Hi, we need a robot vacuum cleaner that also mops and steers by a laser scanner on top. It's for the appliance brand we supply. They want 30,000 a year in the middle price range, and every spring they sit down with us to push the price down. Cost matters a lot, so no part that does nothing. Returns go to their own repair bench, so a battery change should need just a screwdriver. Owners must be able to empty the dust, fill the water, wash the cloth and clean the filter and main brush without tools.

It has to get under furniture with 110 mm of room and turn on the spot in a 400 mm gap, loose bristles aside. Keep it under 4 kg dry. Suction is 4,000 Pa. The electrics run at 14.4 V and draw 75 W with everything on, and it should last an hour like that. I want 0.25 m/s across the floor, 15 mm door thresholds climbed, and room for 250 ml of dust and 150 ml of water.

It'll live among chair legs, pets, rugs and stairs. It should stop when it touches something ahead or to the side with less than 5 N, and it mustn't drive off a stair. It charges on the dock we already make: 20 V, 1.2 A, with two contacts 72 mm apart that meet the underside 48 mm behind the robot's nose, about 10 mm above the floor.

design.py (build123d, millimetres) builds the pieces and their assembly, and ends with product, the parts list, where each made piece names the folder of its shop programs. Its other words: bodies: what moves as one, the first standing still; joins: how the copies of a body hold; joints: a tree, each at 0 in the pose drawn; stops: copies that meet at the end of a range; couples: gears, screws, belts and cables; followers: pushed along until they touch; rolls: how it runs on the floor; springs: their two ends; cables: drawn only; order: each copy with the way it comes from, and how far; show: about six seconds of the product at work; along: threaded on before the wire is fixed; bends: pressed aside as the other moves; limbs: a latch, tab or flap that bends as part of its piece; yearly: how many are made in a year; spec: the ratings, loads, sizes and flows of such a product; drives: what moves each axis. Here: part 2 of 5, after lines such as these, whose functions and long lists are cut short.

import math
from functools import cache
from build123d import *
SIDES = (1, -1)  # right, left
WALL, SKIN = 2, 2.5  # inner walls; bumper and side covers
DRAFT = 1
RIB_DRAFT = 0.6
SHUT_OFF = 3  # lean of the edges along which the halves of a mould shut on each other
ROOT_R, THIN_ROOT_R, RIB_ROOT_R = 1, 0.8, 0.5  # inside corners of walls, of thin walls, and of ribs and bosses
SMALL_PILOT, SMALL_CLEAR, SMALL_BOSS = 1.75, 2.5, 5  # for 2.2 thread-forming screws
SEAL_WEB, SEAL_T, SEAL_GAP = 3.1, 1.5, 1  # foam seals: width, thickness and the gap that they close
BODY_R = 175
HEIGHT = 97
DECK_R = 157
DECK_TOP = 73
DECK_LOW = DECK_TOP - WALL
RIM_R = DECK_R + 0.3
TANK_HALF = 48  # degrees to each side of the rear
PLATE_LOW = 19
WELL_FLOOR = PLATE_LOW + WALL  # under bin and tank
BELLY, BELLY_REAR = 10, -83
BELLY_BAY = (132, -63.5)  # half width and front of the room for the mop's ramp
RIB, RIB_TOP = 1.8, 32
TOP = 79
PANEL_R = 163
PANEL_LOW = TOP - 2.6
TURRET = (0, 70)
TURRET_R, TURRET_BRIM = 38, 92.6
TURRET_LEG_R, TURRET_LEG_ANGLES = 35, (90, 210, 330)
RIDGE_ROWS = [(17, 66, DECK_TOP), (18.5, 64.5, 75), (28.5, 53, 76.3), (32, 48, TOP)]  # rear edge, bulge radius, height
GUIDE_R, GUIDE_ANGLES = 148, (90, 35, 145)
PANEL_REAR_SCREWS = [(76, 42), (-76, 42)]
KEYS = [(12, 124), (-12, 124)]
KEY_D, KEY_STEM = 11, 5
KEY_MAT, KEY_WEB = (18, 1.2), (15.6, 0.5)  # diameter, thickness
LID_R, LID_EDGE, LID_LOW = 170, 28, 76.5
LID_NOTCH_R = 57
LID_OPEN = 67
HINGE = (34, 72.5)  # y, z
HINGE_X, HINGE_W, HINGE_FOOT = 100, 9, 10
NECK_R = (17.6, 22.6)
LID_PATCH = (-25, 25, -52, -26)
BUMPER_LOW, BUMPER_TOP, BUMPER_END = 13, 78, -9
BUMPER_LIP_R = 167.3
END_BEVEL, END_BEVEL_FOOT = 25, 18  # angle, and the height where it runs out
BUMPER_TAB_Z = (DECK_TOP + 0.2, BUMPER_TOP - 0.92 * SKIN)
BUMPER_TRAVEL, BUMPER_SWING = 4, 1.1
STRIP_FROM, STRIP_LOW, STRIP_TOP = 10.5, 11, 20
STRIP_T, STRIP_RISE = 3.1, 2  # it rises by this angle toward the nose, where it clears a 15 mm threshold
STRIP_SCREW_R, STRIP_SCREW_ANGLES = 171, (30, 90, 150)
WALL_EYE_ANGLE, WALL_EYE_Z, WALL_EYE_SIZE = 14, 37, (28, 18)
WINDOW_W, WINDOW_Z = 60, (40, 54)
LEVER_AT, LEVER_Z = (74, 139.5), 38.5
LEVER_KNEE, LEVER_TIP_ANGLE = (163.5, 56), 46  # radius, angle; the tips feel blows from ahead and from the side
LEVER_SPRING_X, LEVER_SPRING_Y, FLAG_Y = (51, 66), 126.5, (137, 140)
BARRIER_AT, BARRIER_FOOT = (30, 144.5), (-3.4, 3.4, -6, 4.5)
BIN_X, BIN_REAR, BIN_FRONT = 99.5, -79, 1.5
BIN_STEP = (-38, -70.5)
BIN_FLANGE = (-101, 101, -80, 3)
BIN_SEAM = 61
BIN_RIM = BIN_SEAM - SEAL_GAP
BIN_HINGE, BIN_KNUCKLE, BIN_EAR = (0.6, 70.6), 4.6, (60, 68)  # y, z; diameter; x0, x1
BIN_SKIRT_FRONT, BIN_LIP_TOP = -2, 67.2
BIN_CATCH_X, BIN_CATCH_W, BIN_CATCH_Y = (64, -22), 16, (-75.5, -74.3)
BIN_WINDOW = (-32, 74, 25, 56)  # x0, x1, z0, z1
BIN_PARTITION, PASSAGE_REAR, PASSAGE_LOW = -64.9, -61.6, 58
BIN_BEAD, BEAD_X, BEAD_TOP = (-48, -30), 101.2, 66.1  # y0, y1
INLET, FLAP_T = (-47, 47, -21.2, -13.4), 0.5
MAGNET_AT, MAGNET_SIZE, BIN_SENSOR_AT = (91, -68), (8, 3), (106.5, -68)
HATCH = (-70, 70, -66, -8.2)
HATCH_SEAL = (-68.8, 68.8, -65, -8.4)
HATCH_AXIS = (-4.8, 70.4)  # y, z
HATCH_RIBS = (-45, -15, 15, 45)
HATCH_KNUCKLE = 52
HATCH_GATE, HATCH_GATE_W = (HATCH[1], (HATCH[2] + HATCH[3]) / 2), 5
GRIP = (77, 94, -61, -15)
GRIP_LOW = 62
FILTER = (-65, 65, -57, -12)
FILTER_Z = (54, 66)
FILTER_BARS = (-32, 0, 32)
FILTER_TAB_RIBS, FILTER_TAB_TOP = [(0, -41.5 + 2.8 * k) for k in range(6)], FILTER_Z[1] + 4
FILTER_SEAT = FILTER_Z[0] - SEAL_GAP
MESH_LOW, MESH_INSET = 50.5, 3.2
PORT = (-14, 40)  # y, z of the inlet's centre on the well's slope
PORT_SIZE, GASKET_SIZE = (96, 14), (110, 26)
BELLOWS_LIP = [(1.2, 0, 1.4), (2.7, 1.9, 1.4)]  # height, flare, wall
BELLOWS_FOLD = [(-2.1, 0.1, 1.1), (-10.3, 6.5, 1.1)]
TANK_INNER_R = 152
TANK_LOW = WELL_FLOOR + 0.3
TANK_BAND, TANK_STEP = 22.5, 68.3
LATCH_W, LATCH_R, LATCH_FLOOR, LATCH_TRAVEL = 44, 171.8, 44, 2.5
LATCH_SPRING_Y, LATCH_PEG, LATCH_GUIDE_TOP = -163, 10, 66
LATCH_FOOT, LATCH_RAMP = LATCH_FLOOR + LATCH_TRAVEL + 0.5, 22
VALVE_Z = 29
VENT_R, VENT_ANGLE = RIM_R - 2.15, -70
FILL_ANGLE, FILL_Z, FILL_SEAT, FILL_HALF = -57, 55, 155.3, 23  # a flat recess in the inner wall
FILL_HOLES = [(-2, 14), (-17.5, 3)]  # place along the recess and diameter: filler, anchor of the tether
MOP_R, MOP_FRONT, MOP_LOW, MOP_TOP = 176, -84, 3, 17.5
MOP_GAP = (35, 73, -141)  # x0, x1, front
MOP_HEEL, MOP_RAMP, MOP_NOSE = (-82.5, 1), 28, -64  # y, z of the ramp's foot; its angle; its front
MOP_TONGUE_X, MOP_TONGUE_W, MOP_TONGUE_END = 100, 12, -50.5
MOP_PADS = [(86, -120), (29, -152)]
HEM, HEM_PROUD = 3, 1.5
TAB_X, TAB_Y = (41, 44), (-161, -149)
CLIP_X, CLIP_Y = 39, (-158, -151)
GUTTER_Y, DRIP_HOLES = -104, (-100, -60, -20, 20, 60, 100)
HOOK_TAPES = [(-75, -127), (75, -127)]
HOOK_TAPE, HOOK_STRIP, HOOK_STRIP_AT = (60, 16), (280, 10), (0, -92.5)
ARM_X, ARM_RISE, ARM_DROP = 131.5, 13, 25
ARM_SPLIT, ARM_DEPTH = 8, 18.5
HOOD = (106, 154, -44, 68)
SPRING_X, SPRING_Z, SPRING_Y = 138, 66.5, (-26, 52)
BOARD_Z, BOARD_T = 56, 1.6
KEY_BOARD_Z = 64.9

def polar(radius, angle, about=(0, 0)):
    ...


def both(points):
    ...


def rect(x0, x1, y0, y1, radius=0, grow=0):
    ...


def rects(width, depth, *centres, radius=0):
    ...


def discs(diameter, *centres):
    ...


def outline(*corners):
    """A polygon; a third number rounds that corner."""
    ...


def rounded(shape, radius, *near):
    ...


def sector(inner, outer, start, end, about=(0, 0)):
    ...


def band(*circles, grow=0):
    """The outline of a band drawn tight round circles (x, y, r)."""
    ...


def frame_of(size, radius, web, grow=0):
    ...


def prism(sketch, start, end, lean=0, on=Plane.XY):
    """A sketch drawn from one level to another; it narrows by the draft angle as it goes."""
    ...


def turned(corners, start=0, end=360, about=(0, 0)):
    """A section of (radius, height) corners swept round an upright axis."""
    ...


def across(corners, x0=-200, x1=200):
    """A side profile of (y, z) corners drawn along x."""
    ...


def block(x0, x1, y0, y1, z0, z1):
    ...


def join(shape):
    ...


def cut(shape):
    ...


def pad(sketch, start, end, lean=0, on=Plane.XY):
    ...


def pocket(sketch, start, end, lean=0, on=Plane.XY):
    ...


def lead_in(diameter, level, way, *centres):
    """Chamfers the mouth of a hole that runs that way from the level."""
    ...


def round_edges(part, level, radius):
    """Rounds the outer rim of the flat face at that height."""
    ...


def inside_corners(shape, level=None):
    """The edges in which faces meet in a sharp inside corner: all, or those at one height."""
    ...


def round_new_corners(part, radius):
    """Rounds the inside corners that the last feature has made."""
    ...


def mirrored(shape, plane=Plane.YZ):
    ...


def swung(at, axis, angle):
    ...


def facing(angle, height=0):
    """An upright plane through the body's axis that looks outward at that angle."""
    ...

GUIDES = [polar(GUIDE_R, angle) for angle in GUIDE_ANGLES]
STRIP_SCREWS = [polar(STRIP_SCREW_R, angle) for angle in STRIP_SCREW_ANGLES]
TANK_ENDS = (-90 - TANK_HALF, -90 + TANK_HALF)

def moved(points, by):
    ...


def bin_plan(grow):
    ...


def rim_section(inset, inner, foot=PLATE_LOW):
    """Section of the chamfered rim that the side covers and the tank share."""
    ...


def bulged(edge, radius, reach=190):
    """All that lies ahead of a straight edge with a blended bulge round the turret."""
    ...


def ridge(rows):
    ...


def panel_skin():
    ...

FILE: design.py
def make_front_panel():
    screws = GUIDES + PANEL_REAR_SCREWS
    with BuildPart() as panel:
        join(panel_skin() & ridge(RIDGE_ROWS))
        cut(prism(discs(2 * PANEL_R - 3.6), DECK_TOP, PANEL_LOW, DRAFT) & ridge([(30, 51, DECK_TOP), (33.5, 46.4, PANEL_LOW)]))
        fillet(inside_corners(panel, PANEL_LOW), THIN_ROOT_R)
        # collar of the turret
        join(turned([(39.2, 75), (43, 75, THIN_ROOT_R), (43.1, DECK_TOP), (44.7, DECK_TOP), (45, PANEL_LOW, ROOT_R), (46.2, PANEL_LOW), (46.2, PANEL_LOW + 0.2), (39.2, PANEL_LOW + 0.2)], about=TURRET))
        cut(turned([(0, 70), (39.2, 70), (39.2, 77.8), (40.8, 77.8), (41.2, 76.6), (43.8, 76.6), (44.6, TOP), (0, TOP)], about=TURRET))
        pad(discs(SMALL_BOSS, *screws), PANEL_LOW, DECK_TOP, DRAFT)
        pocket(discs(SMALL_PILOT, *screws), DECK_TOP, TOP - 0.9, RIB_DRAFT)
        pad(discs(KEY_D + 3.4, *KEYS), PANEL_LOW, DECK_TOP + 1.1)
        pocket(discs(KEY_D + 0.5, *KEYS), DECK_TOP + 1.1, TOP, DRAFT)
        for angle in GUIDE_ANGLES:
            pocket(Rot(0, 0, angle) * rect(PANEL_R - 6, PANEL_R + 1, -14, 14), DECK_TOP, 76)
        for x in (side * HINGE_X for side in SIDES):
            pocket(band((*HINGE, 3.8), (HINGE[0], HINGE[1] - 5, 3.9)), x - 5.6, x + 5.6, on=Plane.YZ)
            pad(rects(2, 3.6, (x - 8, HINGE[0]), (x + 8, HINGE[0])), PANEL_LOW + 0.5, HINGE[1] + 1.55)  # these hold the hinge pin down
    return panel.part


def make_keypad():
    """Each key hangs on a thin web, and sinks into its hole in the deck."""
    mat_top = DECK_TOP + KEY_MAT[1]
    with BuildPart() as keypad:
        pad(band(*((x, y, KEY_MAT[0] / 2) for x, y in KEYS)), DECK_TOP, mat_top)
        pad(discs(KEY_D, *KEYS), mat_top, TOP + 0.4, DRAFT)
        pocket(discs(KEY_WEB[0], *KEYS), DECK_TOP, mat_top - KEY_WEB[1])
        pocket(discs(KEY_D - 2.4, *KEYS), DECK_TOP, TOP - 1.2, DRAFT)
        pad(discs(KEY_STEM, *KEYS), TOP - 1.2, KEY_BOARD_Z + BOARD_T + 5.35, DRAFT)
    return keypad.part


def make_turret_cover():
    legs = [polar(TURRET_LEG_R, angle) for angle in TURRET_LEG_ANGLES]
    with BuildPart() as cover:
        join(turned([(0, HEIGHT - WALL), (TURRET_R - WALL, HEIGHT - WALL), (TURRET_R - 1.9, TURRET_BRIM), (TURRET_R, TURRET_BRIM), (TURRET_R - 0.1, HEIGHT, 2), (0, HEIGHT)]))
        for angle in TURRET_LEG_ANGLES:
            pad(Rot(0, 0, angle) * rect(TURRET_LEG_R - 2.3, TURRET_LEG_R + 2.3, -3.4, 3.4, 1.5), HEIGHT - WALL, DECK_TOP, RIB_DRAFT)
        pocket(discs(SMALL_PILOT, *legs), DECK_TOP, DECK_TOP + 10, RIB_DRAFT)
    return cover.part


# ---------------------------------------------------------------- lid


def make_lid():
    notch = bulged(LID_EDGE, LID_NOTCH_R)
    with BuildPart() as lid:
        join(turned([(0, LID_LOW), (LID_R, LID_LOW), (LID_R, TOP, 1.8), (0, TOP)]))
        pocket(notch, LID_LOW - 1, TOP + 1)
        panel = discs(2 * LID_R - 20) & rect(-170, 170, -170, LID_EDGE - 18)
        pocket(panel - rects(HINGE_W + 3, 20, *both([(HINGE_X, LID_EDGE - 13)])), LID_LOW, LID_LOW + 0.3)
        pocket(rect(*LID_PATCH), LID_LOW + 0.3, LID_LOW + 0.6)
        pocket(discs(4, *(polar(LID_R - 6.5, -90 + side * angle) for side in SIDES for angle in (9, 28, 48, 74, 94))), LID_LOW, LID_LOW + 0.2)
        pocket(rects(HINGE_W, HINGE_FOOT, *both([(HINGE_X, HINGE[0] - NECK_R[0] + 0.4 - HINGE_FOOT / 2)])), LID_LOW, LID_LOW + 0.5)
    return lid.part


def make_hinge_arm():
    """Drawn about its pin with the lid shut: x points forward, y up."""
    seat, foot = LID_LOW + 0.5 - HINGE[1], DECK_TOP - HINGE[1]
    with BuildPart() as arm:
        spoke = Rot(0, 0, LID_OPEN) * rect(-NECK_R[1] + 1, 0, foot - 4, foot)
        neck = sector(*NECK_R, 175, 187 + LID_OPEN) + rect(0.4 - NECK_R[0] - HINGE_FOOT, 0.4 - NECK_R[0], foot, seat)
        hollow = sector(NECK_R[0] + 1.3, NECK_R[1] - 1.3, 178, 182 + LID_OPEN)
        for side in SIDES:
            for shape in (neck, spoke, discs(7.2)):
                pad(shape, 0, side * HINGE_W / 2, RIB_DRAFT)
            pocket(hollow, side * HINGE_W / 2, side * 1, DRAFT)
        pocket(discs(3.1), -HINGE_W / 2, HINGE_W / 2)  # it turns on its pin, which is captive between the deck's trough and the front panel
        for side in SIDES:
            lead_in(3.1, side * HINGE_W / 2, -side)
    return arm.part


# ---------------------------------------------------------------- bumper


def bumper_section(inset, inner, foot=BUMPER_LOW):
    top = BUMPER_TOP - 0.92 * inset
    return [(inner, foot), (BODY_R - inset, foot), (BODY_R - 0.8 - inset, 64, 40 - inset), (171.8 - inset, top, 2.6 - 0.8 * inset), (inner, top)]


def bumper_radius(inset, z):
    return BODY_R - inset - 0.8 * (z - BUMPER_LOW) / (64 - BUMPER_LOW)


def wall_eye():
    shape = rects(*WALL_EYE_SIZE, (polar(BODY_R, WALL_EYE_ANGLE)[1], WALL_EYE_Z), radius=8)
    return prism(shape, 190, 158, DRAFT, Plane.YZ)


def window_plan(grow):
    return rect(-WINDOW_W / 2, WINDOW_W / 2, *WINDOW_Z, 4, grow)


def window_opening():
    return prism(window_plan(0), 167, 200, on=facing(90))


def strip_rise(y):
    return (y - polar(BODY_R, STRIP_FROM)[1]) * math.tan(math.radians(STRIP_RISE))


def along_strip(low, high):
    """A slab that rises with the strip; these are its heights at the strip's ends."""
    return across([(y, z + strip_rise(y)) for y, z in ((0, low), (220, low), (220, high), (0, high))], -220, 220)


LUG_TOPS = [STRIP_LOW + STRIP_T + 7 + strip_rise(y) for _, y in STRIP_SCREWS]
STRIP_SEATS = [(x, y, STRIP_LOW + 1.9 + strip_rise(y)) for x, y in STRIP_SCREWS]


def lug_lifters():
    return [Rot(0, 0, angle) * block(160, BODY_R - 1, -3.2, 3.2, top, BUMPER_TAB_Z[angle != 90]) & turned(bumper_section(1, 150)) for angle, top in zip(STRIP_SCREW_ANGLES, LUG_TOPS)]


def strip_sector(reach):
    return prism(sector(100, reach, STRIP_FROM - 0.1, 180 - STRIP_FROM + 0.1), -10, 40)


def bumper_side_view(end):
    return [(end + 0.6, BUMPER_LOW - 0.01, 5), (end, DECK_TOP, 2), (14, DECK_TOP, 30), (48, BUMPER_TOP + 0.3), (200, BUMPER_TOP + 0.3), (200, BUMPER_LOW - 0.01)]


def end_parting(z):
    """The line that climbs across the bumper's right end, from its outer edge inward."""
    (foot, low, _), (head, high, _) = bumper_side_view(BUMPER_END)[:2]
    x = math.sqrt(bumper_radius(0, END_BEVEL_FOOT) ** 2 - foot ** 2) - (z - END_BEVEL_FOOT) * math.tan(math.radians(SHUT_OFF))
    return Vector(x, foot + (head - foot) * (z - low) / (high - low), z)


def end_bevels():
    """They give the mould's halves a leaning face to shut on"""
    foot, head, outward = end_parting(BUMPER_LOW), end_parting(BUMPER_TOP), Vector(*polar(1, END_BEVEL))
    bevel = Solid.extrude(Face(Wire.make_polygon([foot - outward, foot + outward * 8, foot + (8, -1, 0)])), head - foot)
    return bevel + mirrored(bevel)


def make_bumper():
    with BuildPart() as bumper:
        join(turned(bumper_section(0, BUMPER_LIP_R), -6, 186))
        cut(turned(bumper_section(SKIN, 160, BUMPER_LOW), -8, 188))
        # the ends dip under the lid, and close over the chassis there
        for start in (-6, 172):
            join(turned([(162, DECK_LOW), (172, DECK_LOW), (172, DECK_TOP), (162, DECK_TOP)], start, start + 14))
        add(across(bumper_side_view(BUMPER_END)), mode=Mode.INTERSECT)
        cut(end_bevels())
        # slotted tabs: the middle one is the pivot, the outer ones hold the shell down
        for angle, (x, y) in zip(GUIDE_ANGLES, GUIDES):
            pad(Rot(0, 0, angle) * rect(GUIDE_R - 9, 171, -8.5, 8.5, 0.6), *BUMPER_TAB_Z)
            play = 0.15 if angle == 90 else 1.6
            ends = (y, y + BUMPER_TRAVEL + 0.6) if angle == 90 else (y - 1.6, y + BUMPER_TRAVEL + 0.8)
            pocket(band(*((x, end + way * 0.1, SMALL_BOSS / 2 + play) for end, way in zip(ends, SIDES))), *BUMPER_TAB_Z)
        for angle, screw_at, top in zip(STRIP_SCREW_ANGLES, STRIP_SCREWS, LUG_TOPS):
            pad(Rot(0, 0, angle) * band((STRIP_SCREW_R, 0, 2.4), (STRIP_SCREW_R + 1, 0, 2.5)), top, top - 7.5, DRAFT)
            pocket(discs(SMALL_PILOT, screw_at), top - 7.5, top, RIB_DRAFT)
        cut(along_strip(0, STRIP_LOW + STRIP_T) & strip_sector(180))
        cut(wall_eye())
        cut(window_opening())
    return bumper.part


def strip_hollow():
    return turned([(0, STRIP_LOW), (BODY_R, STRIP_LOW), (BODY_R + 0.25, 35), (0, 35)]) & along_strip(STRIP_LOW + STRIP_T, 28)


def strip_ends():
    return prism(sector(100, 200, STRIP_FROM - 0.25, 180 - STRIP_FROM + 0.25), 28, STRIP_LOW - 1, SHUT_OFF)


def make_bumper_strip():
    outer, low = BODY_R + 1.4, STRIP_LOW
    with BuildPart() as strip:
        join(turned([(168, low - 1), (outer, low - 1), (outer + 0.3, 28), (167.7, 28)], 5, 175) & along_strip(low, STRIP_TOP) & strip_ends())
        cut(strip_hollow())
        bevel = turned([(outer - 3.4, low - 0.6), (outer + 1, low - 0.6), (outer + 1, low + 2.6)], 0, 180)
        cut(swung((0, polar(BODY_R, STRIP_FROM)[1], low), (1, 0, 0), STRIP_RISE) * bevel)
        for x, y, z in STRIP_SEATS:
            pocket(discs(SMALL_CLEAR, (x, y)), z, z + STRIP_T)
            pocket(discs(4.6, (x, y)), z - STRIP_T, z)
    return strip.part


def bumper_shell(outer, inner):
    return turned([(bumper_radius(inset, z), z) for inset, z in ((outer, 22), (outer, 60), (inner, 60), (inner, 22))], 60, 120)


def make_bumper_window():
    with BuildPart() as window:
        join(bumper_shell(SKIN + 0.03, SKIN + 1.4) & prism(window_plan(2.4), 160, 180, on=facing(90)))
        join(bumper_shell(0.5, SKIN + 0.5) & prism(window_plan(-0.1), 160, 180, on=facing(90)))
    return window.part


def wall_pane_plan():
    return rects(*(size + 5 for size in WALL_EYE_SIZE), (0, WALL_EYE_Z), radius=9)


def make_wall_window():
    """Drawn at the front, like the other window; it sits behind the eye on the right."""
    with BuildPart() as window:
        join(bumper_shell(SKIN + 0.03, SKIN + 1.2) & prism(wall_pane_plan(), 160, 180, on=facing(90)))
    return window.part


LEVER_TIP = polar(bumper_radius(SKIN, LEVER_Z + 1.5) - 3.02, LEVER_TIP_ANGLE)


def make_bumper_lever():
    """Drawn about its pivot; turned over, it serves the left side. Its flag moves 2.9 at a blow from ahead and 2 at one from the side, and breaks the beam after 1."""
    tip, knee, seat, flag_end = moved([LEVER_TIP, polar(*LEVER_KNEE), (LEVER_SPRING_X[1], LEVER_SPRING_Y), (BARRIER_AT[0] - 3, FLAG_Y[0])], (-LEVER_AT[0], -LEVER_AT[1]))
    with BuildPart() as lever:
        blade = band((0, 0, 4.5), (*knee, 3.2)) + band((*knee, 3.2), (*tip, 3))
        heel = outline((seat[0], seat[1] - 3.5), (seat[0] + 4, seat[1] - 3.5), (2, 0), (-3, 0), (seat[0], seat[1] + 3.5))
        peg = rect(seat[0] - 4, seat[0] + 1, seat[1] - 1.4, seat[1] + 1.4)
        flag = rect(flag_end[0], 0, flag_end[1], flag_end[1] + FLAG_Y[1] - FLAG_Y[0])
        pad(blade + heel + peg + flag, -1.5, 1.5)
        pocket(discs(4.8), -1.5, 1.5)
    return lever.part


def coil(outer, wire, length):
    with BuildPart() as spring:
        pad(discs(outer) - discs(outer - 2 * wire), 0, length)
    return spring.part


BUMPER_SPRING = dict(outer=6, wire=0.6, length=LEVER_SPRING_X[1] - LEVER_SPRING_X[0])
WHEEL_SPRING = dict(outer=6, wire=0.7, length=SPRING_Y[1] - SPRING_Y[0])
LATCH_SPRING = dict(outer=6, wire=0.6, length=LATCH_GUIDE_TOP - LATCH_FLOOR)


def make_bumper_spring():
    return coil(**BUMPER_SPRING)


def make_wheel_spring():
    return coil(**WHEEL_SPRING)


def make_latch_spring():
    return coil(**LATCH_SPRING)


# ---------------------------------------------------------------- dustbin, drawn as seated in its well


def bin_tub(inset, floor):
    bend = inset * math.tan(math.radians(22.5))
    front = [(-100, 75), (BIN_FRONT - inset, 75), (BIN_FRONT - 0.3 - inset, 58.3 + bend), (-26.2 - inset, 30.9 + bend, ROOT_R + inset), (-26.4 - inset, 19), (-100, 19)]
    return prism(bin_plan(-0.2 - inset), BIN_SEAM, floor, DRAFT) & across(front)


def bin_window():
    opening = prism(rect(*BIN_WINDOW), -BIN_REAR - 4, 110, on=Plane.XZ)
    return opening + prism(rect(*BIN_WINDOW[:2], BIN_WINDOW[2] + 0.6, BIN_WINDOW[3] + 0.2, 1, 3), -0.4, 20, on=rear_wall())


def rear_wall(gap=0):
    """The drafted rear face of the bin; its normal points rearward."""
    return (Plane((0, BIN_REAR + 0.2 + BIN_SEAM * math.tan(math.radians(DRAFT)), 0), x_dir=(1, 0, 0), z_dir=(0, *polar(1, 180 + DRAFT)))).offset(gap)


def knuckle(rear, foot):
    """Side view of the top's hinge."""
    y, z = BIN_HINGE
    return discs(BIN_KNUCKLE, BIN_HINGE) + outline((rear, foot), (y + 0.6, foot), (y + 0.75, z), (rear, z))


def ear_room(side, rear, top):
    return prism(rect(side * BIN_EAR[0], side * BIN_EAR[1], rear, 10), BIN_RIM, top, RIB_DRAFT)


def under_ears():
    """Where the outer half of the mould reaches up under the ears."""
    shrink = (BIN_HINGE[1] - BIN_RIM) * math.tan(math.radians(RIB_DRAFT))
    return [prism(rect(side * (BIN_EAR[0] + shrink), side * (BIN_EAR[1] - shrink), BIN_HINGE[0] + 0.6, 8), BIN_HINGE[1], BIN_RIM, -SHUT_OFF) for side in SIDES]


def ear_bores():
    return [prism(discs(2.1, BIN_HINGE), side * BIN_EAR[0], side * 130, on=Plane.YZ) for side in SIDES]


def channel_plan(grow):
    return rect(BIN_WINDOW[0] - 0.4 - grow, BIN_WINDOW[1] + 0.4 + grow, BIN_REAR + 2 - grow / 2.4, BIN_PARTITION + 0.3 + grow)


def make_bin_body():
    sill, floor = BIN_WINDOW[2], WELL_FLOOR + 0.2
    with BuildPart() as body:
        join(bin_tub(0, floor))
        cut(bin_tub(1.8, floor + 1.8))
        join(bin_tub(0.9, floor) & prism(rect(-110, 110, BIN_SKIRT_FRONT - 2, 20), 54, BIN_SEAM, RIB_DRAFT))  # the rim is wider where the seal runs behind the hinge
        # the channel that leads clean air down to the rear window
        pad(channel_plan(2), floor + 1, BIN_SEAM, RIB_DRAFT)
        pocket(channel_plan(0), BIN_SEAM, sill, RIB_DRAFT)
        pocket(rect(-110, 110, -90, 10), BIN_RIM, BIN_SEAM)
        beside_step = inside_corners(body).filter_by_position(Axis.X, BIN_STEP[0] - 1, BIN_WINDOW[0] - 1)  # the gap between step and channel has no room for a radius
        fillet(inside_corners(body) - beside_step, ROOT_R)
        cut(bin_window())
        pocket(rect(*INLET, 3), PORT[1] - 8, PORT[1] + 10.5)
        pocket(outline((-94, 46), (-94, floor - 1), (-66, floor - 1)), -BIN_STEP[1] - 1.15, 80, on=Plane.XZ)  # a facet in the rear wall's left corner
        pad(discs(MAGNET_SIZE[0] + 2.6, MAGNET_AT) - discs(MAGNET_SIZE[0] + 0.1, MAGNET_AT), floor + 1.8, floor + 4)
        # the front wall rises to the two ears of the top's hinge
        pad(bin_plan(-0.25) & rect(-110, 110, BIN_SKIRT_FRONT + 1.5, BIN_FRONT - 0.3), BIN_RIM, BIN_LIP_TOP, RIB_DRAFT)
        for side in SIDES:
            join(prism(knuckle(BIN_SKIRT_FRONT, BIN_RIM), -100, 100, on=Plane.YZ) & ear_room(side, BIN_HINGE[0] - BIN_KNUCKLE / 2 - 0.12, DECK_TOP))
        for bore in ear_bores():
            cut(bore)
    return body.part


def skirt_plan(inset, front_inset):
    return bin_plan(-inset) & rect(-110, 110, -90, BIN_SKIRT_FRONT - front_inset)


def make_bin_gasket():
    """It lies on the body's rim, and on the side walls of its channel."""
    with BuildPart() as gasket:
        webs = [rect(x - 0.9, x + 0.9, BIN_REAR + 1, PASSAGE_REAR) for x in (BIN_WINDOW[0] - 1.1, BIN_WINDOW[1] + 1.1)]
        pad(skirt_plan(0.25, 0) - skirt_plan(2.1, 1.85) + webs, 0, SEAL_T)
    return gasket.part


WIPER = (BIN_WINDOW[0] - 2, BIN_WINDOW[1] + 2, -4.5, 0)


def make_partition_gasket():
    """The top's passage wipes down it, which parts dirty from clean air."""
    with BuildPart() as gasket:
        pad(rect(*WIPER, 0.5), 0, 2)
    return gasket.part


FLAP = (INLET[0] - 2.5, INLET[1] + 2.5, -13.4, 4)


def make_inlet_flap():
    """Drawn from the inlet's upper edge; the margin above that is bonded to the wall. The draught lifts it, and it falls shut."""
    with BuildPart() as flap:
        pad(rect(*FLAP, 1.5), 0, FLAP_T)
    return flap.part


BIN_CATCH_FOOT = (BIN_REAR + 2.4, BIN_CATCH_Y[1] + 5.5)


def make_bin_catch():
    """Drawn in side view. It hooks under the lintel of the rear window, where a finger pushes it forward to open the bin for emptying."""
    (rear, front), (y0, y1), ledge = BIN_CATCH_Y, BIN_CATCH_FOOT, BIN_WINDOW[3] - 0.1
    section = outline((y0, DECK_LOW + 0.5), (y1, DECK_LOW + 0.5), (y1, DECK_LOW - 1.2), (front, DECK_LOW - 1.2, 1), (front, ledge - 4.5), (front - 0.5, ledge - 4.5),
                      (BIN_REAR + 1.4, ledge - 0.7), (BIN_REAR + 1.4, ledge), (rear, ledge), (rear, DECK_LOW - 1.2), (y0, DECK_LOW - 1.2))
    with BuildPart() as catch:
        for side in SIDES:
            pad(section, 0, side * BIN_CATCH_W / 2, RIB_DRAFT)
    return catch.part


def bin_bead_slides():
    return [block(side * (BIN_X - 0.5), side * 130, *BIN_BEAD, BEAD_TOP, DECK_LOW) for side in SIDES]


HATCH_CATCH = (-10, 10, -71.2, HATCH[2])
CATCH_LOW, CATCH_LEDGE, CATCH_TAB, FINGER_NOTCH = 60, (67.4, 68.8), DECK_TOP + 2, -76.8


def catch_window():
    return prism(rect(*HATCH_CATCH[:2], CATCH_LEDGE[0] - 2.6, CATCH_LEDGE[0]), -HATCH_CATCH[2] - 0.3, 110, on=Plane.XZ)


def bin_top_room():
    """The upper half of the mould reaches down into the passage; its rear leans from the hatch's seat to the edge of the floor."""
    under, seat = DECK_LOW - SEAL_GAP - 1.7, PASSAGE_REAR - 0.3
    edge = PASSAGE_REAR + (under - BIN_SEAM) * math.tan(math.radians(RIB_DRAFT))
    return across([(edge, BIN_SEAM), (FILTER[2] + 2, BIN_SEAM), (FILTER[2] + 2, DECK_LOW), (seat, DECK_LOW), (seat, under)], BIN_WINDOW[0], FILTER[1] - 1.9)


def under_pit_ledge(level, x0, x1):
    """The radius between the rear wall of the filter's pit and a floor that leaves it at that height."""
    wall, reach = FILTER[2] - 2.25, ROOT_R + 0.5
    return across([(wall - reach, level + 0.5), (wall - reach, level), (wall, level, ROOT_R), (wall, level - reach), (wall + 0.5, level - reach), (wall + 0.5, level + 0.5)], x0, x1)

def make_bin_top():
    x0, x1 = BIN_WINDOW[:2]
    under, trough = DECK_LOW - SEAL_GAP - 1.7, HATCH_AXIS[1] - 2.7
    with BuildPart() as top:
        pad(rect(*BIN_FLANGE, 5), DECK_LOW, DECK_TOP)
        round_edges(top, DECK_TOP, 0.8)
        pad(skirt_plan(0, 0) - skirt_plan(1.9, 1.5), DECK_LOW, BIN_SEAM, RIB_DRAFT)
        round_new_corners(top, THIN_ROOT_R)
        # seat of the hatch, pit of filter and mesh, and the passage to the channel
        pad(rect(*HATCH, 3, 1.6), DECK_LOW, under)
        pad(rect(*FILTER, 2, 2.4), under, FILTER_SEAT - 1.8, RIB_DRAFT)
        round_new_corners(top, THIN_ROOT_R)
        pad(rect(*FILTER, 4, 2 - MESH_INSET), FILTER_SEAT - 1.8, MESH_LOW - 1.8)
        round_new_corners(top, THIN_ROOT_R)
        pad(rect(FILTER[0] - 2.1, x0, PASSAGE_REAR - 1.9, FILTER[2]), under, under - 1.3)
        pad(rect(-HATCH_KNUCKLE - 1.6, HATCH_KNUCKLE + 1.6, HATCH[3] - 2, BIN_SKIRT_FRONT + 1.2), DECK_LOW, trough - 1.4, RIB_DRAFT)
        passage = rect(x0 - 1.9, FILTER[1] + 2.1, PASSAGE_REAR, FILTER[2])
        pad(passage, under, PASSAGE_LOW, RIB_DRAFT)
        join(under_pit_ledge(PASSAGE_LOW, x0, FILTER[1] - 3))
        join(under_pit_ledge(under - 1.3, FILTER[0] + 3, x0 - 1))
        for x in (x0 - 1, x1 + 1):
            pad(rect(x - 0.8, x + 0.8, BIN_REAR + 1, PASSAGE_REAR + 0.5), DECK_LOW, BIN_SEAM, RIB_DRAFT)
        pad(rect(FILTER[1], x1 + 2, PASSAGE_REAR - 0.03, PASSAGE_REAR + 1.7), DECK_LOW, PASSAGE_LOW, RIB_DRAFT)
        pocket(rect(*HATCH[:3], HATCH[3] + 1.1, 3, 0.2), DECK_LOW, DECK_TOP)
        pocket(rects(1.6, HATCH_GATE_W + 2, HATCH_GATE), DECK_LOW, DECK_TOP)  # the stub of the hatch's gate passes here
        pocket(rect(*HATCH_SEAL, 3.6, 0.2), DECK_LOW, DECK_LOW - SEAL_GAP)
        pocket(rect(*FILTER[:2], PASSAGE_REAR + 0.15, FILTER[3], 2, 0.45), DECK_LOW, under + 0.3)
        pocket(rect(*FILTER, 2, 0.45), under + 0.3, FILTER_SEAT, RIB_DRAFT)
        pocket(rect(*FILTER, 4, 0.2 - MESH_INSET), FILTER_SEAT, MESH_LOW)
        pocket(rect(*FILTER, 6, -1.8 - MESH_INSET), MESH_LOW, MESH_LOW - 1.8)
        pocket(rect(x0, FILTER[1] - 2, PASSAGE_REAR - 0.3, FILTER[2] - 2.2), under + 0.3, BIN_SEAM, RIB_DRAFT)
        pocket(rect(x0 + 2, FILTER[1] - 4, FILTER[2] - 3, FILTER[2] + 1), under + 0.3, FILTER_Z[1] - 2, RIB_DRAFT)
        # knuckles of the hatch's hinge, pocket and finger notch of its catch, seats of the grips
        pad(rects(10, 4.4, *both([(HATCH_KNUCKLE + 5, HATCH_AXIS[0])])), DECK_LOW, HATCH_AXIS[1] - 2.2)
        pad(rect(HATCH_CATCH[0] - 1.5, HATCH_CATCH[1] + 1.5, BIN_REAR + 1, HATCH_CATCH[2]), DECK_LOW, CATCH_LEDGE[0] - 4.1, RIB_DRAFT)
        pad(rect(HATCH_CATCH[0] - 1.5, HATCH_CATCH[1] + 1.5, HATCH_CATCH[2] - 1.5, HATCH_CATCH[3] + 0.95), DECK_LOW, CATCH_LOW - 2, RIB_DRAFT)
        pocket(rect(*HATCH_CATCH[:2], HATCH_CATCH[2] - 0.05, HATCH_CATCH[3] - 0.3), DECK_TOP, CATCH_LOW - 0.6, RIB_DRAFT)
        pocket(rect(*HATCH_CATCH[:2], FINGER_NOTCH, HATCH_CATCH[2] + 1), DECK_TOP, CATCH_LEDGE[1], RIB_DRAFT)
        pocket(rect(*HATCH_CATCH[:2], HATCH_CATCH[3] - 1, HATCH_CATCH[3] + 1), DECK_TOP, DECK_LOW)
        cut(catch_window())  # the slide that forms the catch's ledge leaves it in the rear wall, outside the seal
        for side in SIDES:
            grip = (side * GRIP[0], side * GRIP[1], *GRIP[2:])
            pad(rect(*grip, 2, 2), DECK_LOW, DECK_LOW - 1.2)
            pocket(rect(*grip, 2, 0.6), DECK_TOP - 1.2, DECK_TOP)
            pocket(rect(*grip, 2, -0.4), DECK_LOW - 1.2, DECK_TOP - 1.2)
            # the bead snaps into the well's tongue: about 7 N push the bin in, 12 N pull it out
            bead = [(BIN_X - 0.5, BEAD_TOP + BEAD_X - BIN_X + 0.5), (BEAD_X, BEAD_TOP), (BEAD_X, BEAD_TOP - 0.4), (BIN_X - 0.5, BEAD_TOP - 3.6)]
            pad(outline(*((side * x, z) for x, z in bead)), -BIN_BEAD[1], -BIN_BEAD[0], on=Plane.XZ)
            # the top's own hinge
            lug = knuckle(BIN_SKIRT_FRONT - 0.5, BIN_HINGE[1] - BIN_KNUCKLE / 2) + rect(BIN_SKIRT_FRONT - 0.5, BIN_HINGE[0] + BIN_KNUCKLE / 2, BIN_HINGE[1], DECK_LOW + 0.5)
            pad(lug & rect(-10, 10, 60, DECK_LOW + 0.5), side * (BIN_PIN_X[0] - 1.2), side * BIN_PIN_X[1], on=Plane.YZ)
            pocket(rect(side * (BIN_EAR[0] - 0.2), side * (BIN_EAR[1] + 0.2), BIN_SKIRT_FRONT, 10), BIN_LIP_TOP, DECK_TOP)
        pocket(rect(-HATCH_KNUCKLE - 0.2, HATCH_KNUCKLE + 0.2, HATCH[3] + 0.2, HATCH_AXIS[0] + 2.75), DECK_TOP, trough, RIB_DRAFT)
        pocket(rect(-HATCH_KNUCKLE - 0.2, HATCH_KNUCKLE + 0.2, HATCH[3] - 0.4, HATCH[3] + 0.4), DECK_TOP, DECK_LOW - SEAL_GAP)
        # radii along the hinge's trough and the passage, and smaller ones beside the filter's gasket and round the catch
        fillet(inside_corners(top, DECK_LOW).sort_by_distance((0, 0, DECK_LOW))[0], THIN_ROOT_R)
        for radius, least, levels in ((THIN_ROOT_R, 30, (trough, trough - 1.4, BIN_SEAM)), (RIB_ROOT_R, 15, (FILTER_SEAT, CATCH_LOW - 0.6, CATCH_LEDGE[0] - 4.1, CATCH_LEDGE[1]))):
            for level in levels:
                fillet([edge for edge in inside_corners(top, level) if edge.length > least], radius)
        for x in (x0 - 1.8, x0 - 0.2, x1 + 0.2, x1 + 1.8, HATCH_CATCH[0] - 1.5, HATCH_CATCH[1] + 1.5):  # ribs and catch meet the rear wall
            fillet(inside_corners(top).sort_by_distance((x, BIN_REAR + 1.9, CATCH_LEDGE[0]))[0], 0.6)
        pocket(Sketch() + [rect(x - BIN_CATCH_W / 2, x + BIN_CATCH_W / 2, *BIN_CATCH_FOOT, 0, 0.05) for x in BIN_CATCH_X], DECK_LOW - THIN_ROOT_R, DECK_LOW + 0.5)
        for bore in hatch_pin_bores():
            cut(bore)
    return top.part


HATCH_PIN_L, BIN_PIN_X = 54, (BIN_EAR[0] - 4, BIN_EAR[1] + 4)


def hatch_pin_bores():
    """The pins of hatch and top are bonded in; those of the hatch are long enough to shut their holes in the skirt, and a rebate lets those of the top pass."""
    y, z = BIN_HINGE
    return [prism(discs(2.05, HATCH_AXIS), side * HATCH_KNUCKLE, side * 130, on=Plane.YZ) + prism(discs(2.05, BIN_HINGE), side * BIN_PIN_X[0], side * 130, on=Plane.YZ)
            + block(side * BIN_PIN_X[1], side * 130, y - 1.3, y + 4, z - 3, z + 1.1) for side in SIDES]


def hatch_bores():
    return [prism(discs(2.1, HATCH_AXIS), side * (HATCH_KNUCKLE - 7), side * 100, on=Plane.YZ) for side in SIDES]


def hatch_shadows():
    """Where the upper half of the mould reaches down: into the U spring, over its barb, and in front of the knuckles."""
    top, half = DECK_TOP - 0.2, HATCH_CATCH[1] - 0.2
    spring = prism(rect(-half, half, -90, HATCH[2] + 1), top, CATCH_LOW, SHUT_OFF)
    spring &= across([(-90, top), (-90, BARB_TOP), (HATCH_CATCH[2] + 0.8, BARB_TOP), (HATCH_CATCH[2] + 1.6, CATCH_LOW + 0.6), (HATCH[2] - 1.2, CATCH_LOW + 0.6), (HATCH[2] - 1.2, top)])
    return [spring, block(-HATCH_KNUCKLE, HATCH_KNUCKLE, HATCH_AXIS[0], 10, HATCH_AXIS[1], top)]


BARB_TOP = CATCH_LEDGE[0] - 0.1  # the seal is still squeezed by a quarter when the hatch hangs on its barb


def hatch_tongue():
    """A U spring whose barb catches under a ledge of the bin's top. A finger in the notch behind it pushes its tab forward."""
    root, edge, under, top = HATCH[2], HATCH_CATCH[2], DECK_LOW + 0.02, DECK_TOP - 0.2
    section = [(root + 1, under), (root + 1, top), (root - 1.5, top), (root - 1.7, CATCH_LOW + 1.2), (edge + 2.05, CATCH_LOW + 1.2), (edge + 1.4, BARB_TOP), (edge + 1.3, CATCH_TAB),
               (edge + 0.3, CATCH_TAB), (edge + 0.2, BARB_TOP), (edge - 0.5, BARB_TOP), (edge - 0.5, BARB_TOP - 0.5), (edge + 0.5, BARB_TOP - 2.4), (edge + 1.1, CATCH_LOW), (root - 0.7, CATCH_LOW), (root - 0.55, under)]
    width = rect(HATCH_CATCH[0] + 0.2, HATCH_CATCH[1] - 0.2, -90, root + 2)
    return across(section) & (prism(width, top, CATCH_LOW, SHUT_OFF) + prism(width, top, CATCH_TAB))


def make_filter_hatch():
    with BuildPart() as hatch:
        pad(rect(*HATCH, 3) + rect(-HATCH_KNUCKLE, HATCH_KNUCKLE, HATCH[3] - 1, HATCH_AXIS[0]), DECK_LOW + 0.02, DECK_TOP - 0.2)
        pocket(rect(-63, 63, -59, -18, 5), DECK_TOP - 0.5, DECK_TOP)  # sunk field of the label
        for side in SIDES:
            pad(discs(4.8, HATCH_AXIS) + rect(HATCH_AXIS[0] - 2.4, HATCH_AXIS[0], HATCH_AXIS[1], DECK_LOW + 1), side * (HATCH_KNUCKLE - 9), side * HATCH_KNUCKLE, on=Plane.YZ)
        # a rim inside the seal stiffens it; the posts on its ribs hold the filter down and let the air pass rearward
        rim = (*FILTER[:2], PASSAGE_REAR + 0.15, FILTER[3])
        pad(rect(*rim, 2, 0.1) - rect(*rim, 2, -1.1), DECK_LOW + 0.02, DECK_LOW - 2)
        pad(Sketch() + [rect(x - 0.6, x + 0.6, rim[2] + 0.5, rim[3] - 0.5) for x in HATCH_RIBS], DECK_LOW + 0.02, DECK_LOW - 1.5)
        pad(rects(1.2, 2.4, *((x, y) for x in HATCH_RIBS for y in (FILTER[2] + 1.6, FILTER[3] - 1.6))), DECK_LOW - 1.5, FILTER_Z[1] + 0.05, RIB_DRAFT)
        join(hatch_tongue())
        for bore in hatch_bores():
            cut(bore)
    return hatch.part


def make_bin_grip():
    width, depth = GRIP[1] - GRIP[0], GRIP[3] - GRIP[2]
    shape = (-width / 2, width / 2, -depth / 2, depth / 2)
    with BuildPart() as grip:
        pad(rect(*shape, 2, 0.5), DECK_TOP - 1.2, DECK_TOP)
        pad(rect(*shape, 2, -0.45), DECK_TOP - 1.2, GRIP_LOW, DRAFT)
        pocket(rect(*shape, 2.5, -1.7), DECK_TOP, GRIP_LOW + 1.3, DRAFT)
        round_new_corners(grip, RIB_ROOT_R)
    return grip.part


def filter_panes(border):
    edges = (FILTER[0] + border - 1.2, *FILTER_BARS, FILTER[1] - border + 1.2)
    return Sketch() + [rect(a + 1.2, b - 1.2, FILTER[2] + border, FILTER[3] - border, 0.5) for a, b in zip(edges, edges[1:])]


def make_filter_frame():
    low, high = FILTER_Z
    with BuildPart() as frame:
        pad(rect(*FILTER, 2), low, high, RIB_DRAFT)
        pocket(rect(*FILTER, 2, -1.4), low, high - 1.4, RIB_DRAFT)
        pocket(filter_panes(3), high - 1.4, high)
        pad(rect(-0.6, 0.6, -43, -26) + rects(2.2, 1.2, *FILTER_TAB_RIBS), high, FILTER_TAB_TOP, DRAFT)  # ribbed pull tab
    return frame.part


def make_filter_media():
    low, high, pleats = FILTER_Z[0] + 0.3, FILTER_Z[1] - 1.4, 40
    x0, x1 = FILTER[0] + 1.55, FILTER[1] - 1.55
    folds = [(x0 + (x1 - x0) * k / (2 * pleats), k % 2) for k in range(2 * pleats + 1)]
    with BuildPart() as media:
        pad(outline(*((x, high - up * (high - low - 2.5)) for x, up in folds), *((x, high - 2.5 - up * (high - low - 2.5)) for x, up in folds[::-1])), -FILTER[3] + 1.55, -FILTER[2] - 1.55, on=Plane.XZ)
    return media.part


def make_mesh_frame():
    with BuildPart() as frame:
        pad(rect(*FILTER, 4.2, -MESH_INSET), MESH_LOW, FILTER_SEAT)
        pocket(rect(*FILTER, 5.5, -1.6 - MESH_INSET), FILTER_SEAT - 0.3, FILTER_SEAT)
        pocket(filter_panes(MESH_INSET + 3), MESH_LOW, FILTER_SEAT)
    return frame.part


def make_mesh():
    with BuildPart() as mesh:
        pad(rect(*FILTER, 5.5, -1.7 - MESH_INSET), FILTER_SEAT - 0.3, FILTER_SEAT - 0.05)
    return mesh.part


def make_filter_gasket():
    """It seals the filter on its step, and holds the mesh frame down."""
    with BuildPart() as gasket:
        pad(frame_of(FILTER, 2, MESH_INSET + 1), 0, SEAL_T)
    return gasket.part


def make_hatch_gasket():
    with BuildPart() as gasket:
        pad(frame_of(HATCH_SEAL, 3.6, SEAL_WEB), 0, SEAL_T)
    return gasket.part


def port_ring(grow):
    return rects(PORT_SIZE[0] + 2 * grow, PORT_SIZE[1] + 2 * grow, (0, 0), radius=3.5 + grow)


def port_loft(rows, depth):
    """The bellows' inner face, or one that lies so far through its wall."""
    return Solid.make_loft([Pos(0, 0, z) * port_ring(flare + depth * wall).faces()[0].outer_wire() for z, flare, wall in rows], ruled=True)


def make_inlet_bellows():
    """Drawn on the slope: z = 0 is the well's face, +z points at the bin."""
    width, height = GASKET_SIZE
    studs = [(10.5 * (k - 4.5), height / 2 - 2) for k in range(10)] + [(side * (width / 2 - 2.4), y) for side in SIDES for y in (5, -7)]
    with BuildPart() as bellows:
        pad(rects(width, height, (0, 0), radius=6), 0, 1.2)
        pad(discs(2.4, *studs), 1.2, 2.1, 15)
        pocket(port_ring(0), 0, 1.2)
        # the lip meets the bin; the fold flares onto the brush deck, where suction presses it tight, and spreads as that rises
        for rows in (BELLOWS_LIP, [(0, *BELLOWS_FOLD[0][1:]), *BELLOWS_FOLD]):
            join(port_loft(rows, 1) - port_loft(rows, 0))
    return bellows.part


OUTLET_GASKET_T, OUTLET_GAP = 2.2, 1.33


def make_outlet_gasket():
    with BuildPart() as gasket:
        x0, x1, low, high = BIN_WINDOW
        pad(rect(x0 - 4, x1 + 4, low - 3.4, high + 4, 2) - rect(x0, x1, low, high, 1), 0, OUTLET_GASKET_T)
    return gasket.part


# ---------------------------------------------------------------- water tank and mop


def tank_skin():
    section = rim_section(0, RIM_R)[1:5] + [(RIM_R - 0.1, TANK_STEP), (TANK_INNER_R + 0.8, TANK_STEP), (TANK_INNER_R, PLATE_LOW)]
    return turned(section, TANK_ENDS[0] - 3, TANK_ENDS[1] + 3)


def tank_ends(inset):
    half = TANK_HALF - 0.05 - math.degrees(inset / 163)
    return prism(sector(140, 190, -90 - half, -90 + half), PLATE_LOW, DECK_TOP + 1, RIB_DRAFT)


def tank_floor_plan():
    half = TANK_HALF - 0.45
    return sector(TANK_INNER_R + 1.1, BODY_R - 1.2, -90 - half, -90 + half)


def valve_hole():
    return prism(discs(7, (0, VALVE_Z)), 120, TANK_INNER_R + 3, on=Plane.XZ)


def latch_pocket(grow=0):
    return rect(-LATCH_W / 2, LATCH_W / 2, -172, -140, 4, grow)


def latch_guides(play):
    return rects(3 + 2 * play, 1.8 + 2 * play, *both([(LATCH_W / 2, LATCH_SPRING_Y)]))


def fill_recess(grow):
    return prism(Rot(0, 0, FILL_ANGLE) * rect(140, FILL_SEAT, -FILL_HALF, FILL_HALF, 0, grow), TANK_STEP, FILL_Z - 12 - grow, DRAFT)


def fill_seat():
    """The drafted floor of the recess; its normal points into the tank."""
    return facing(FILL_ANGLE, FILL_Z).offset(FILL_SEAT - (TANK_STEP - FILL_Z) * math.tan(math.radians(DRAFT)))


def tank_moulding():
    wall = 1.8
    with BuildPart() as shell:
        join(tank_skin() & tank_ends(0))
        join(turned([(BODY_R - 1, PLATE_LOW), (BODY_R + 0.3, PLATE_LOW), (BODY_R + 0.25, TANK_BAND), (BODY_R - 1, TANK_BAND)], TANK_ENDS[0] - 3, TANK_ENDS[1] + 3) & tank_ends(0))
        section = rim_section(wall, RIM_R, 10)[1:4] + [(RIM_R + wall, DECK_TOP - wall, ROOT_R), (RIM_R + wall - 0.1, TANK_STEP - wall, ROOT_R),
                                                       (TANK_INNER_R + 0.8 + wall, TANK_STEP - wall, ROOT_R), (TANK_INNER_R + wall - 0.1, 10)]
        room = turned(section, TANK_ENDS[0] - 3, TANK_ENDS[1] + 3) & tank_ends(wall)
        cut(room - prism(rect(-LATCH_W / 2 - 2.3, LATCH_W / 2 + 2.3, -180, -140), DECK_TOP + 1, LATCH_FLOOR - wall, DRAFT))
        round_new_corners(shell, THIN_ROOT_R)
        join(fill_recess(wall) & room)
        cut(fill_recess(0))
        round_new_corners(shell, THIN_ROOT_R)
        pocket(discs(2 * (BODY_R - 0.9)), PLATE_LOW, TANK_LOW, 2)
        pocket(tank_floor_plan(), TANK_LOW, TANK_LOW + WALL)
        # pocket of the latch, with a peg for its spring, and the seat of the keeper
        pocket(latch_pocket(0.4) & sector(130, LATCH_R + 0.4, -105, -75), DECK_TOP + 1, LATCH_FLOOR, RIB_DRAFT)
        fillet(inside_corners(shell, LATCH_FLOOR), RIB_ROOT_R)
        pad(latch_guides(0), LATCH_FLOOR, LATCH_GUIDE_TOP, RIB_DRAFT)
        pad(discs(4.4, (0, LATCH_SPRING_Y)), LATCH_FLOOR, LATCH_FLOOR + LATCH_PEG, DRAFT)
        pocket(keeper_plan(), TANK_STEP - 1, TANK_STEP + 0.1)
        cut(valve_hole())
        pocket(discs(1, polar(VENT_R, VENT_ANGLE)), TANK_STEP, TANK_STEP - 2.5)  # air comes in as the pump draws
    return shell.part


def make_tank_shell():
    with BuildPart() as shell:
        add(tank_moulding())
        pocket(Sketch() + [discs(d, (u, 0)) for u, d in FILL_HOLES], -1, 2.3, on=fill_seat())
    return shell.part


def keeper_plan():
    return sector(TANK_INNER_R + 0.7, DECK_R - 0.2, -101, -79)


def make_latch_keeper():
    with BuildPart() as keeper:
        pad(keeper_plan(), TANK_STEP - 1, TANK_STEP + 1.6)
    return keeper.part


CLIP_Z = (13, 15)


def clip_windows():
    shape = rect(CLIP_Y[0] - 0.5, CLIP_Y[1] + 0.5, CLIP_Z[0] - 0.05, CLIP_Z[1] + 0.3)
    return [prism(shape, side * (CLIP_X + 1), side * 150, on=Plane.YZ) for side in SIDES]


def make_tank_floor():
    low, high = TANK_LOW, TANK_LOW + WALL
    with BuildPart() as floor:
        pad(tank_floor_plan(), low, high)
        # these tabs guide the tank in the chassis and take the mop plate's clips and its drag
        pad(Sketch() + [rect(side * TAB_X[0], side * TAB_X[1], *TAB_Y) for side in SIDES], low, 11.3, RIB_DRAFT)
        for window in clip_windows():
            cut(window)
    return floor.part


PLUG_HEAD = 3


def make_fill_plug():
    """Its outer face lies on z = 0. A tab stands clear of the wall for a fingertip, and a strap tethers the plug to its stud."""
    (u, d), (anchor, stud) = FILL_HOLES
    r, pin, neck = d / 2, stud / 2, PLUG_HEAD + 1.9
    with BuildPart() as plug:
        pad(band((u + 6, 0, 6), (u + 13.5, 0, 5)) + rect(anchor, u, -1.6, 1.6), 0, 1.2)
        join(turned([(0, 0), (r + 2.5, 0), (r + 2.5, PLUG_HEAD), (r + 0.25, PLUG_HEAD), (r + 0.25, neck), (r + 0.7, neck + 0.4), (r - 0.5, neck + 2.4), (r - 2, neck + 2.4), (r - 1.8, 2), (0, 2)], about=(u, 0)))
        join(turned([(0, 0), (pin + 1.4, 0), (pin + 1.4, PLUG_HEAD), (pin + 0.15, PLUG_HEAD), (pin + 0.15, neck), (pin + 0.7, neck + 0.2), (pin - 0.4, neck + 2.4), (0, neck + 2.4)], about=(anchor, 0)))
    return plug.part


LATCH_TONGUE = (64.3, TANK_STEP - 1)


def latch_skin():
    return turned([(150, 60), (180, 60), (180, 64), (173.4, 66.6, 1), (168, 72.3, 3), (RIM_R, DECK_TOP), (150, DECK_TOP)], -110, -70)


def latch_slots():
    return prism(latch_guides(0.12), LATCH_FOOT, LATCH_GUIDE_TOP + LATCH_TRAVEL + 0.2, RIB_DRAFT)


def latch_cores():
    """Where the lower half of the mould reaches up: under the tongue, and into the slots."""
    top = LATCH_GUIDE_TOP + LATCH_TRAVEL + 0.2
    play = 0.12 - (top - LATCH_FOOT) * math.tan(math.radians(RIB_DRAFT))
    return [prism(rect(-14, 14, -160, -120), LATCH_TONGUE[0], 61, -SHUT_OFF), prism(latch_guides(play), top, 61, -SHUT_OFF)]


def make_tank_latch():
    seat = LATCH_FLOOR + LATCH_SPRING["length"]
    with BuildPart() as latch:
        cap = rounded(latch_pocket() & sector(RIM_R + 0.3, LATCH_R, -105, -75), 1, (22, -156), (-22, -156))
        join(prism(cap, 61, DECK_TOP + 1, RIB_DRAFT) & latch_skin())
        pocket(rect(-18.4, 18.4, -168.8, -159.2, 2), 61, seat, DRAFT)
        # two legs run down the guides, so that it can't cock
        pad(Sketch() + [rect(side * 18.4, side * (LATCH_W / 2 - 0.05), LATCH_SPRING_Y - 3.4, LATCH_SPRING_Y + 3.4) for side in SIDES], 62, LATCH_FOOT, RIB_DRAFT)
        cut(latch_slots())
        dish = prism(rounded(sector(160.4, 176, -96, -84), 2, (16.8, -159.5), (-16.8, -159.5)), DECK_TOP + 1, 68.2, 12)
        cut(dish)
        pad(discs(4.4, (0, LATCH_SPRING_Y)), seat, LATCH_FLOOR + LATCH_PEG + LATCH_TRAVEL, DRAFT)  # the two pegs meet at the end of its travel
        # the tongue passes under the keeper, and its hook, with a shallow ramp, rises behind the deck's catch
        crest = (-148.6, 70.2)
        toe = crest[0] + (crest[1] - LATCH_TONGUE[1]) / math.tan(math.radians(LATCH_RAMP))
        pad(rect(-14, 14, -158.4, toe), *LATCH_TONGUE)
        join(across([(toe, LATCH_TONGUE[1]), crest, (-149.1, crest[1]), (-149.15, LATCH_TONGUE[1])], -9, 9))
    return latch.part


def mop_plan(inset):
    x0, x1, front = MOP_GAP
    shape = discs(2 * (MOP_R - inset)) & rect(-180, 180, -180, MOP_FRONT - inset)
    shape = rounded(shape, 6 - inset, *both([(MOP_R - 22, MOP_FRONT)]))
    return shape - [rect(side * (x0 - inset), side * (x1 + inset), -190, front + inset) for side in SIDES]


def clip_taper(side, top):
    return prism(rect(side * CLIP_X, side * (CLIP_X + 5), *CLIP_Y), MOP_LOW, top, SHUT_OFF)


def clip_shadows():
    """Where the lower half of the mould reaches up under the barbs."""
    return [clip_taper(side, CLIP_Z[0]) for side in SIDES]


def mop_nose_plan():
    half = BELLY_BAY[0] - 1.5
    right = [(149, MOP_FRONT - 1), (149, MOP_HEEL[0]), (139, -73), (half, -72), (half, MOP_NOSE)]
    return outline(*right, *((-x, y) for x, y in right[::-1])) + Sketch([rect(x - MOP_TONGUE_W / 2, x + MOP_TONGUE_W / 2, MOP_NOSE - 1, MOP_TONGUE_END, 1) for x in (MOP_TONGUE_X, -MOP_TONGUE_X)])


MOP_SHELF = BELLY + WALL + 0.25


def mop_ramp(z):
    """Where the ramp's underside has that height."""
    return MOP_HEEL[0] + (z - MOP_HEEL[1]) / math.tan(math.radians(MOP_RAMP))


def mop_nose():
    """A ramp from the floor to the belly; its heel shields the cloth's edge, and its tongues lie in the bottom cover's sockets."""
    (y, z), shelf = MOP_HEEL, MOP_SHELF
    section = [(MOP_FRONT - 1, MOP_LOW), (MOP_FRONT, MOP_LOW, THIN_ROOT_R), (MOP_FRONT + 0.05, z), (y, z), (mop_ramp(shelf), shelf), (MOP_TONGUE_END, shelf), (MOP_TONGUE_END, shelf + SKIN),
               (mop_ramp(shelf - 0.3), shelf + SKIN), (mop_ramp(MOP_LOW - 0.3), MOP_LOW + SKIN), (MOP_FRONT - 1, MOP_LOW + SKIN)]
    return across(section) & prism(mop_nose_plan(), 0, PLATE_LOW)


def mop_ribs(floor):
    """Ribs, and the gutter that spreads the water over the cloth, on a slice of the plate's floor."""
    gutter = (DRIP_HOLES[0] - 6, DRIP_HOLES[-1] + 6, GUTTER_Y - 4, GUTTER_Y + 4, 2)
    with BuildPart() as ribs:
        pad(rect(-180, 180, -190, MOP_FRONT), floor - 1, floor)
        pad(rects(RIB, 70, *((x, GUTTER_Y - 40) for x in (-86, -29, 29, 86))) + rects(340, RIB, (0, GUTTER_Y - 16), (0, GUTTER_Y + 10)), floor, MOP_TOP - 3, RIB_DRAFT)
        pad(rect(*gutter, 1.3) - rect(*gutter), floor, floor + 3)
        fillet(inside_corners(ribs, floor), RIB_ROOT_R)
    return ribs.part & prism(mop_plan(1), MOP_LOW, MOP_TOP)


def make_mop_plate():
    floor = MOP_LOW + SKIN
    with BuildPart() as plate:
        pad(mop_plan(0), MOP_LOW, MOP_TOP, RIB_DRAFT)
        pocket(rounded(mop_plan(1.9), 1.5, *both([(MOP_GAP[0], -MOP_R), (MOP_GAP[1], -160)])), MOP_TOP, floor, RIB_DRAFT)
        fillet(inside_corners(plate, floor), ROOT_R)
        join(mop_ribs(floor))
        pocket(rect(-136, 136, MOP_FRONT - 4, MOP_FRONT + 2), MOP_TOP, 9, 5)
        pocket(outline((-28, MOP_TOP + 1), (-26, MOP_TOP - 0.5), (-20, 9.5, 3), (20, 9.5, 3), (26, MOP_TOP - 0.5), (28, MOP_TOP + 1)), 165, 180, on=Plane.XZ)  # finger grip
        join(mop_nose())
        fillet(inside_corners(plate, floor).sort_by_distance((0, MOP_FRONT, floor))[0], THIN_ROOT_R)
        # pads bear on the chassis, and two props on the tank's tabs
        pad(rects(2.4, 10, *both(MOP_PADS)), floor, PLATE_LOW - 0.1, RIB_DRAFT)
        pad(rects(RIB, 8, *both([(MOP_TONGUE_X, MOP_TONGUE_END - 4.5)])), BELLY + WALL + SKIN, PLATE_LOW - 0.1, RIB_DRAFT)
        pad(Sketch() + [rect(side * (TAB_X[0] + 1.1), side * (TAB_X[1] + 0.8), TAB_Y[1] - 0.05, MOP_GAP[2] + 1) for side in SIDES], MOP_LOW, MOP_TOP - 3, RIB_DRAFT)
        pocket(discs(1.2, *((x, GUTTER_Y) for x in DRIP_HOLES)), MOP_LOW, floor)
        for (length, width), places in ((HOOK_TAPE, HOOK_TAPES), (HOOK_STRIP, [HOOK_STRIP_AT])):
            pocket(rects(length + 0.4, width + 0.4, *places), MOP_LOW, MOP_LOW + 0.6)
        for side in SIDES:
            arm = rect(side * CLIP_X, side * (CLIP_X + 1.9), -167, MOP_GAP[2] + 1)
            pad(arm, MOP_LOW, CLIP_Z[1], RIB_DRAFT)
            button = (side * (CLIP_X + 0.1), side * 51, -167.5, -158.5, 1.5)
            pad(rect(*button), MOP_LOW, 11, DRAFT)
            pad(rect(side * 45, side * 50.7, -167.2, TAB_Y[0] - 0.7, 1.2), 11, 12.4, 10)
            pocket(rect(*button[:4], 2, -1.7), MOP_LOW, 9.2, DRAFT)
            barb = [(CLIP_X + 1, MOP_LOW), (CLIP_X + 1.92, MOP_LOW), (CLIP_X + 2.03, CLIP_Z[0]), (CLIP_X + 2.85, CLIP_Z[0]), (CLIP_X + 2.85, CLIP_Z[0] + 0.4), (CLIP_X + 1.7, CLIP_Z[1]), (CLIP_X + 1, CLIP_Z[1])]
            join(prism(outline(*((side * x, z) for x, z in barb)), 140, 170, on=Plane.XZ) & clip_taper(side, MOP_TOP))
    return plate.part


def mop_cloth_plan(inset):
    return rounded(discs(2 * (MOP_R + HEM_PROUD - inset)) & rect(-180, 180, -180, MOP_FRONT - 0.05 - inset), 6 - inset, *both([(MOP_R - 22, MOP_FRONT)]))


def make_mop_cloth():
    with BuildPart() as cloth:
        pad(mop_cloth_plan(HEM), 0, MOP_LOW)
    return cloth.part


def make_mop_hem():
    """The stitches that wrap the cloth's edge are drawn as one bead"""
    with BuildPart() as hem:
        pad(mop_cloth_plan(0), 0, MOP_LOW)
        for level in (0, MOP_LOW):
            round_edges(hem, level, 1.3)
        pocket(mop_cloth_plan(HEM), 0, MOP_LOW)
    return hem.part


def make_hook_tape(size):
    with BuildPart() as tape:
        pad(rects(*size, (0, 0)), 0, 0.6)
    return tape.part


# ---------------------------------------------------------------- drive wheels; in a gear case z runs along the axles, away from the motor

SLEEVE_END, SLEEVE_LAND = HOOD[0] + 2.4 - ARM_X, 6
HORN_Z, WHEEL_PIN_Z = (ARM_SPLIT - 3, ARM_SPLIT), (0.7, 18.7)
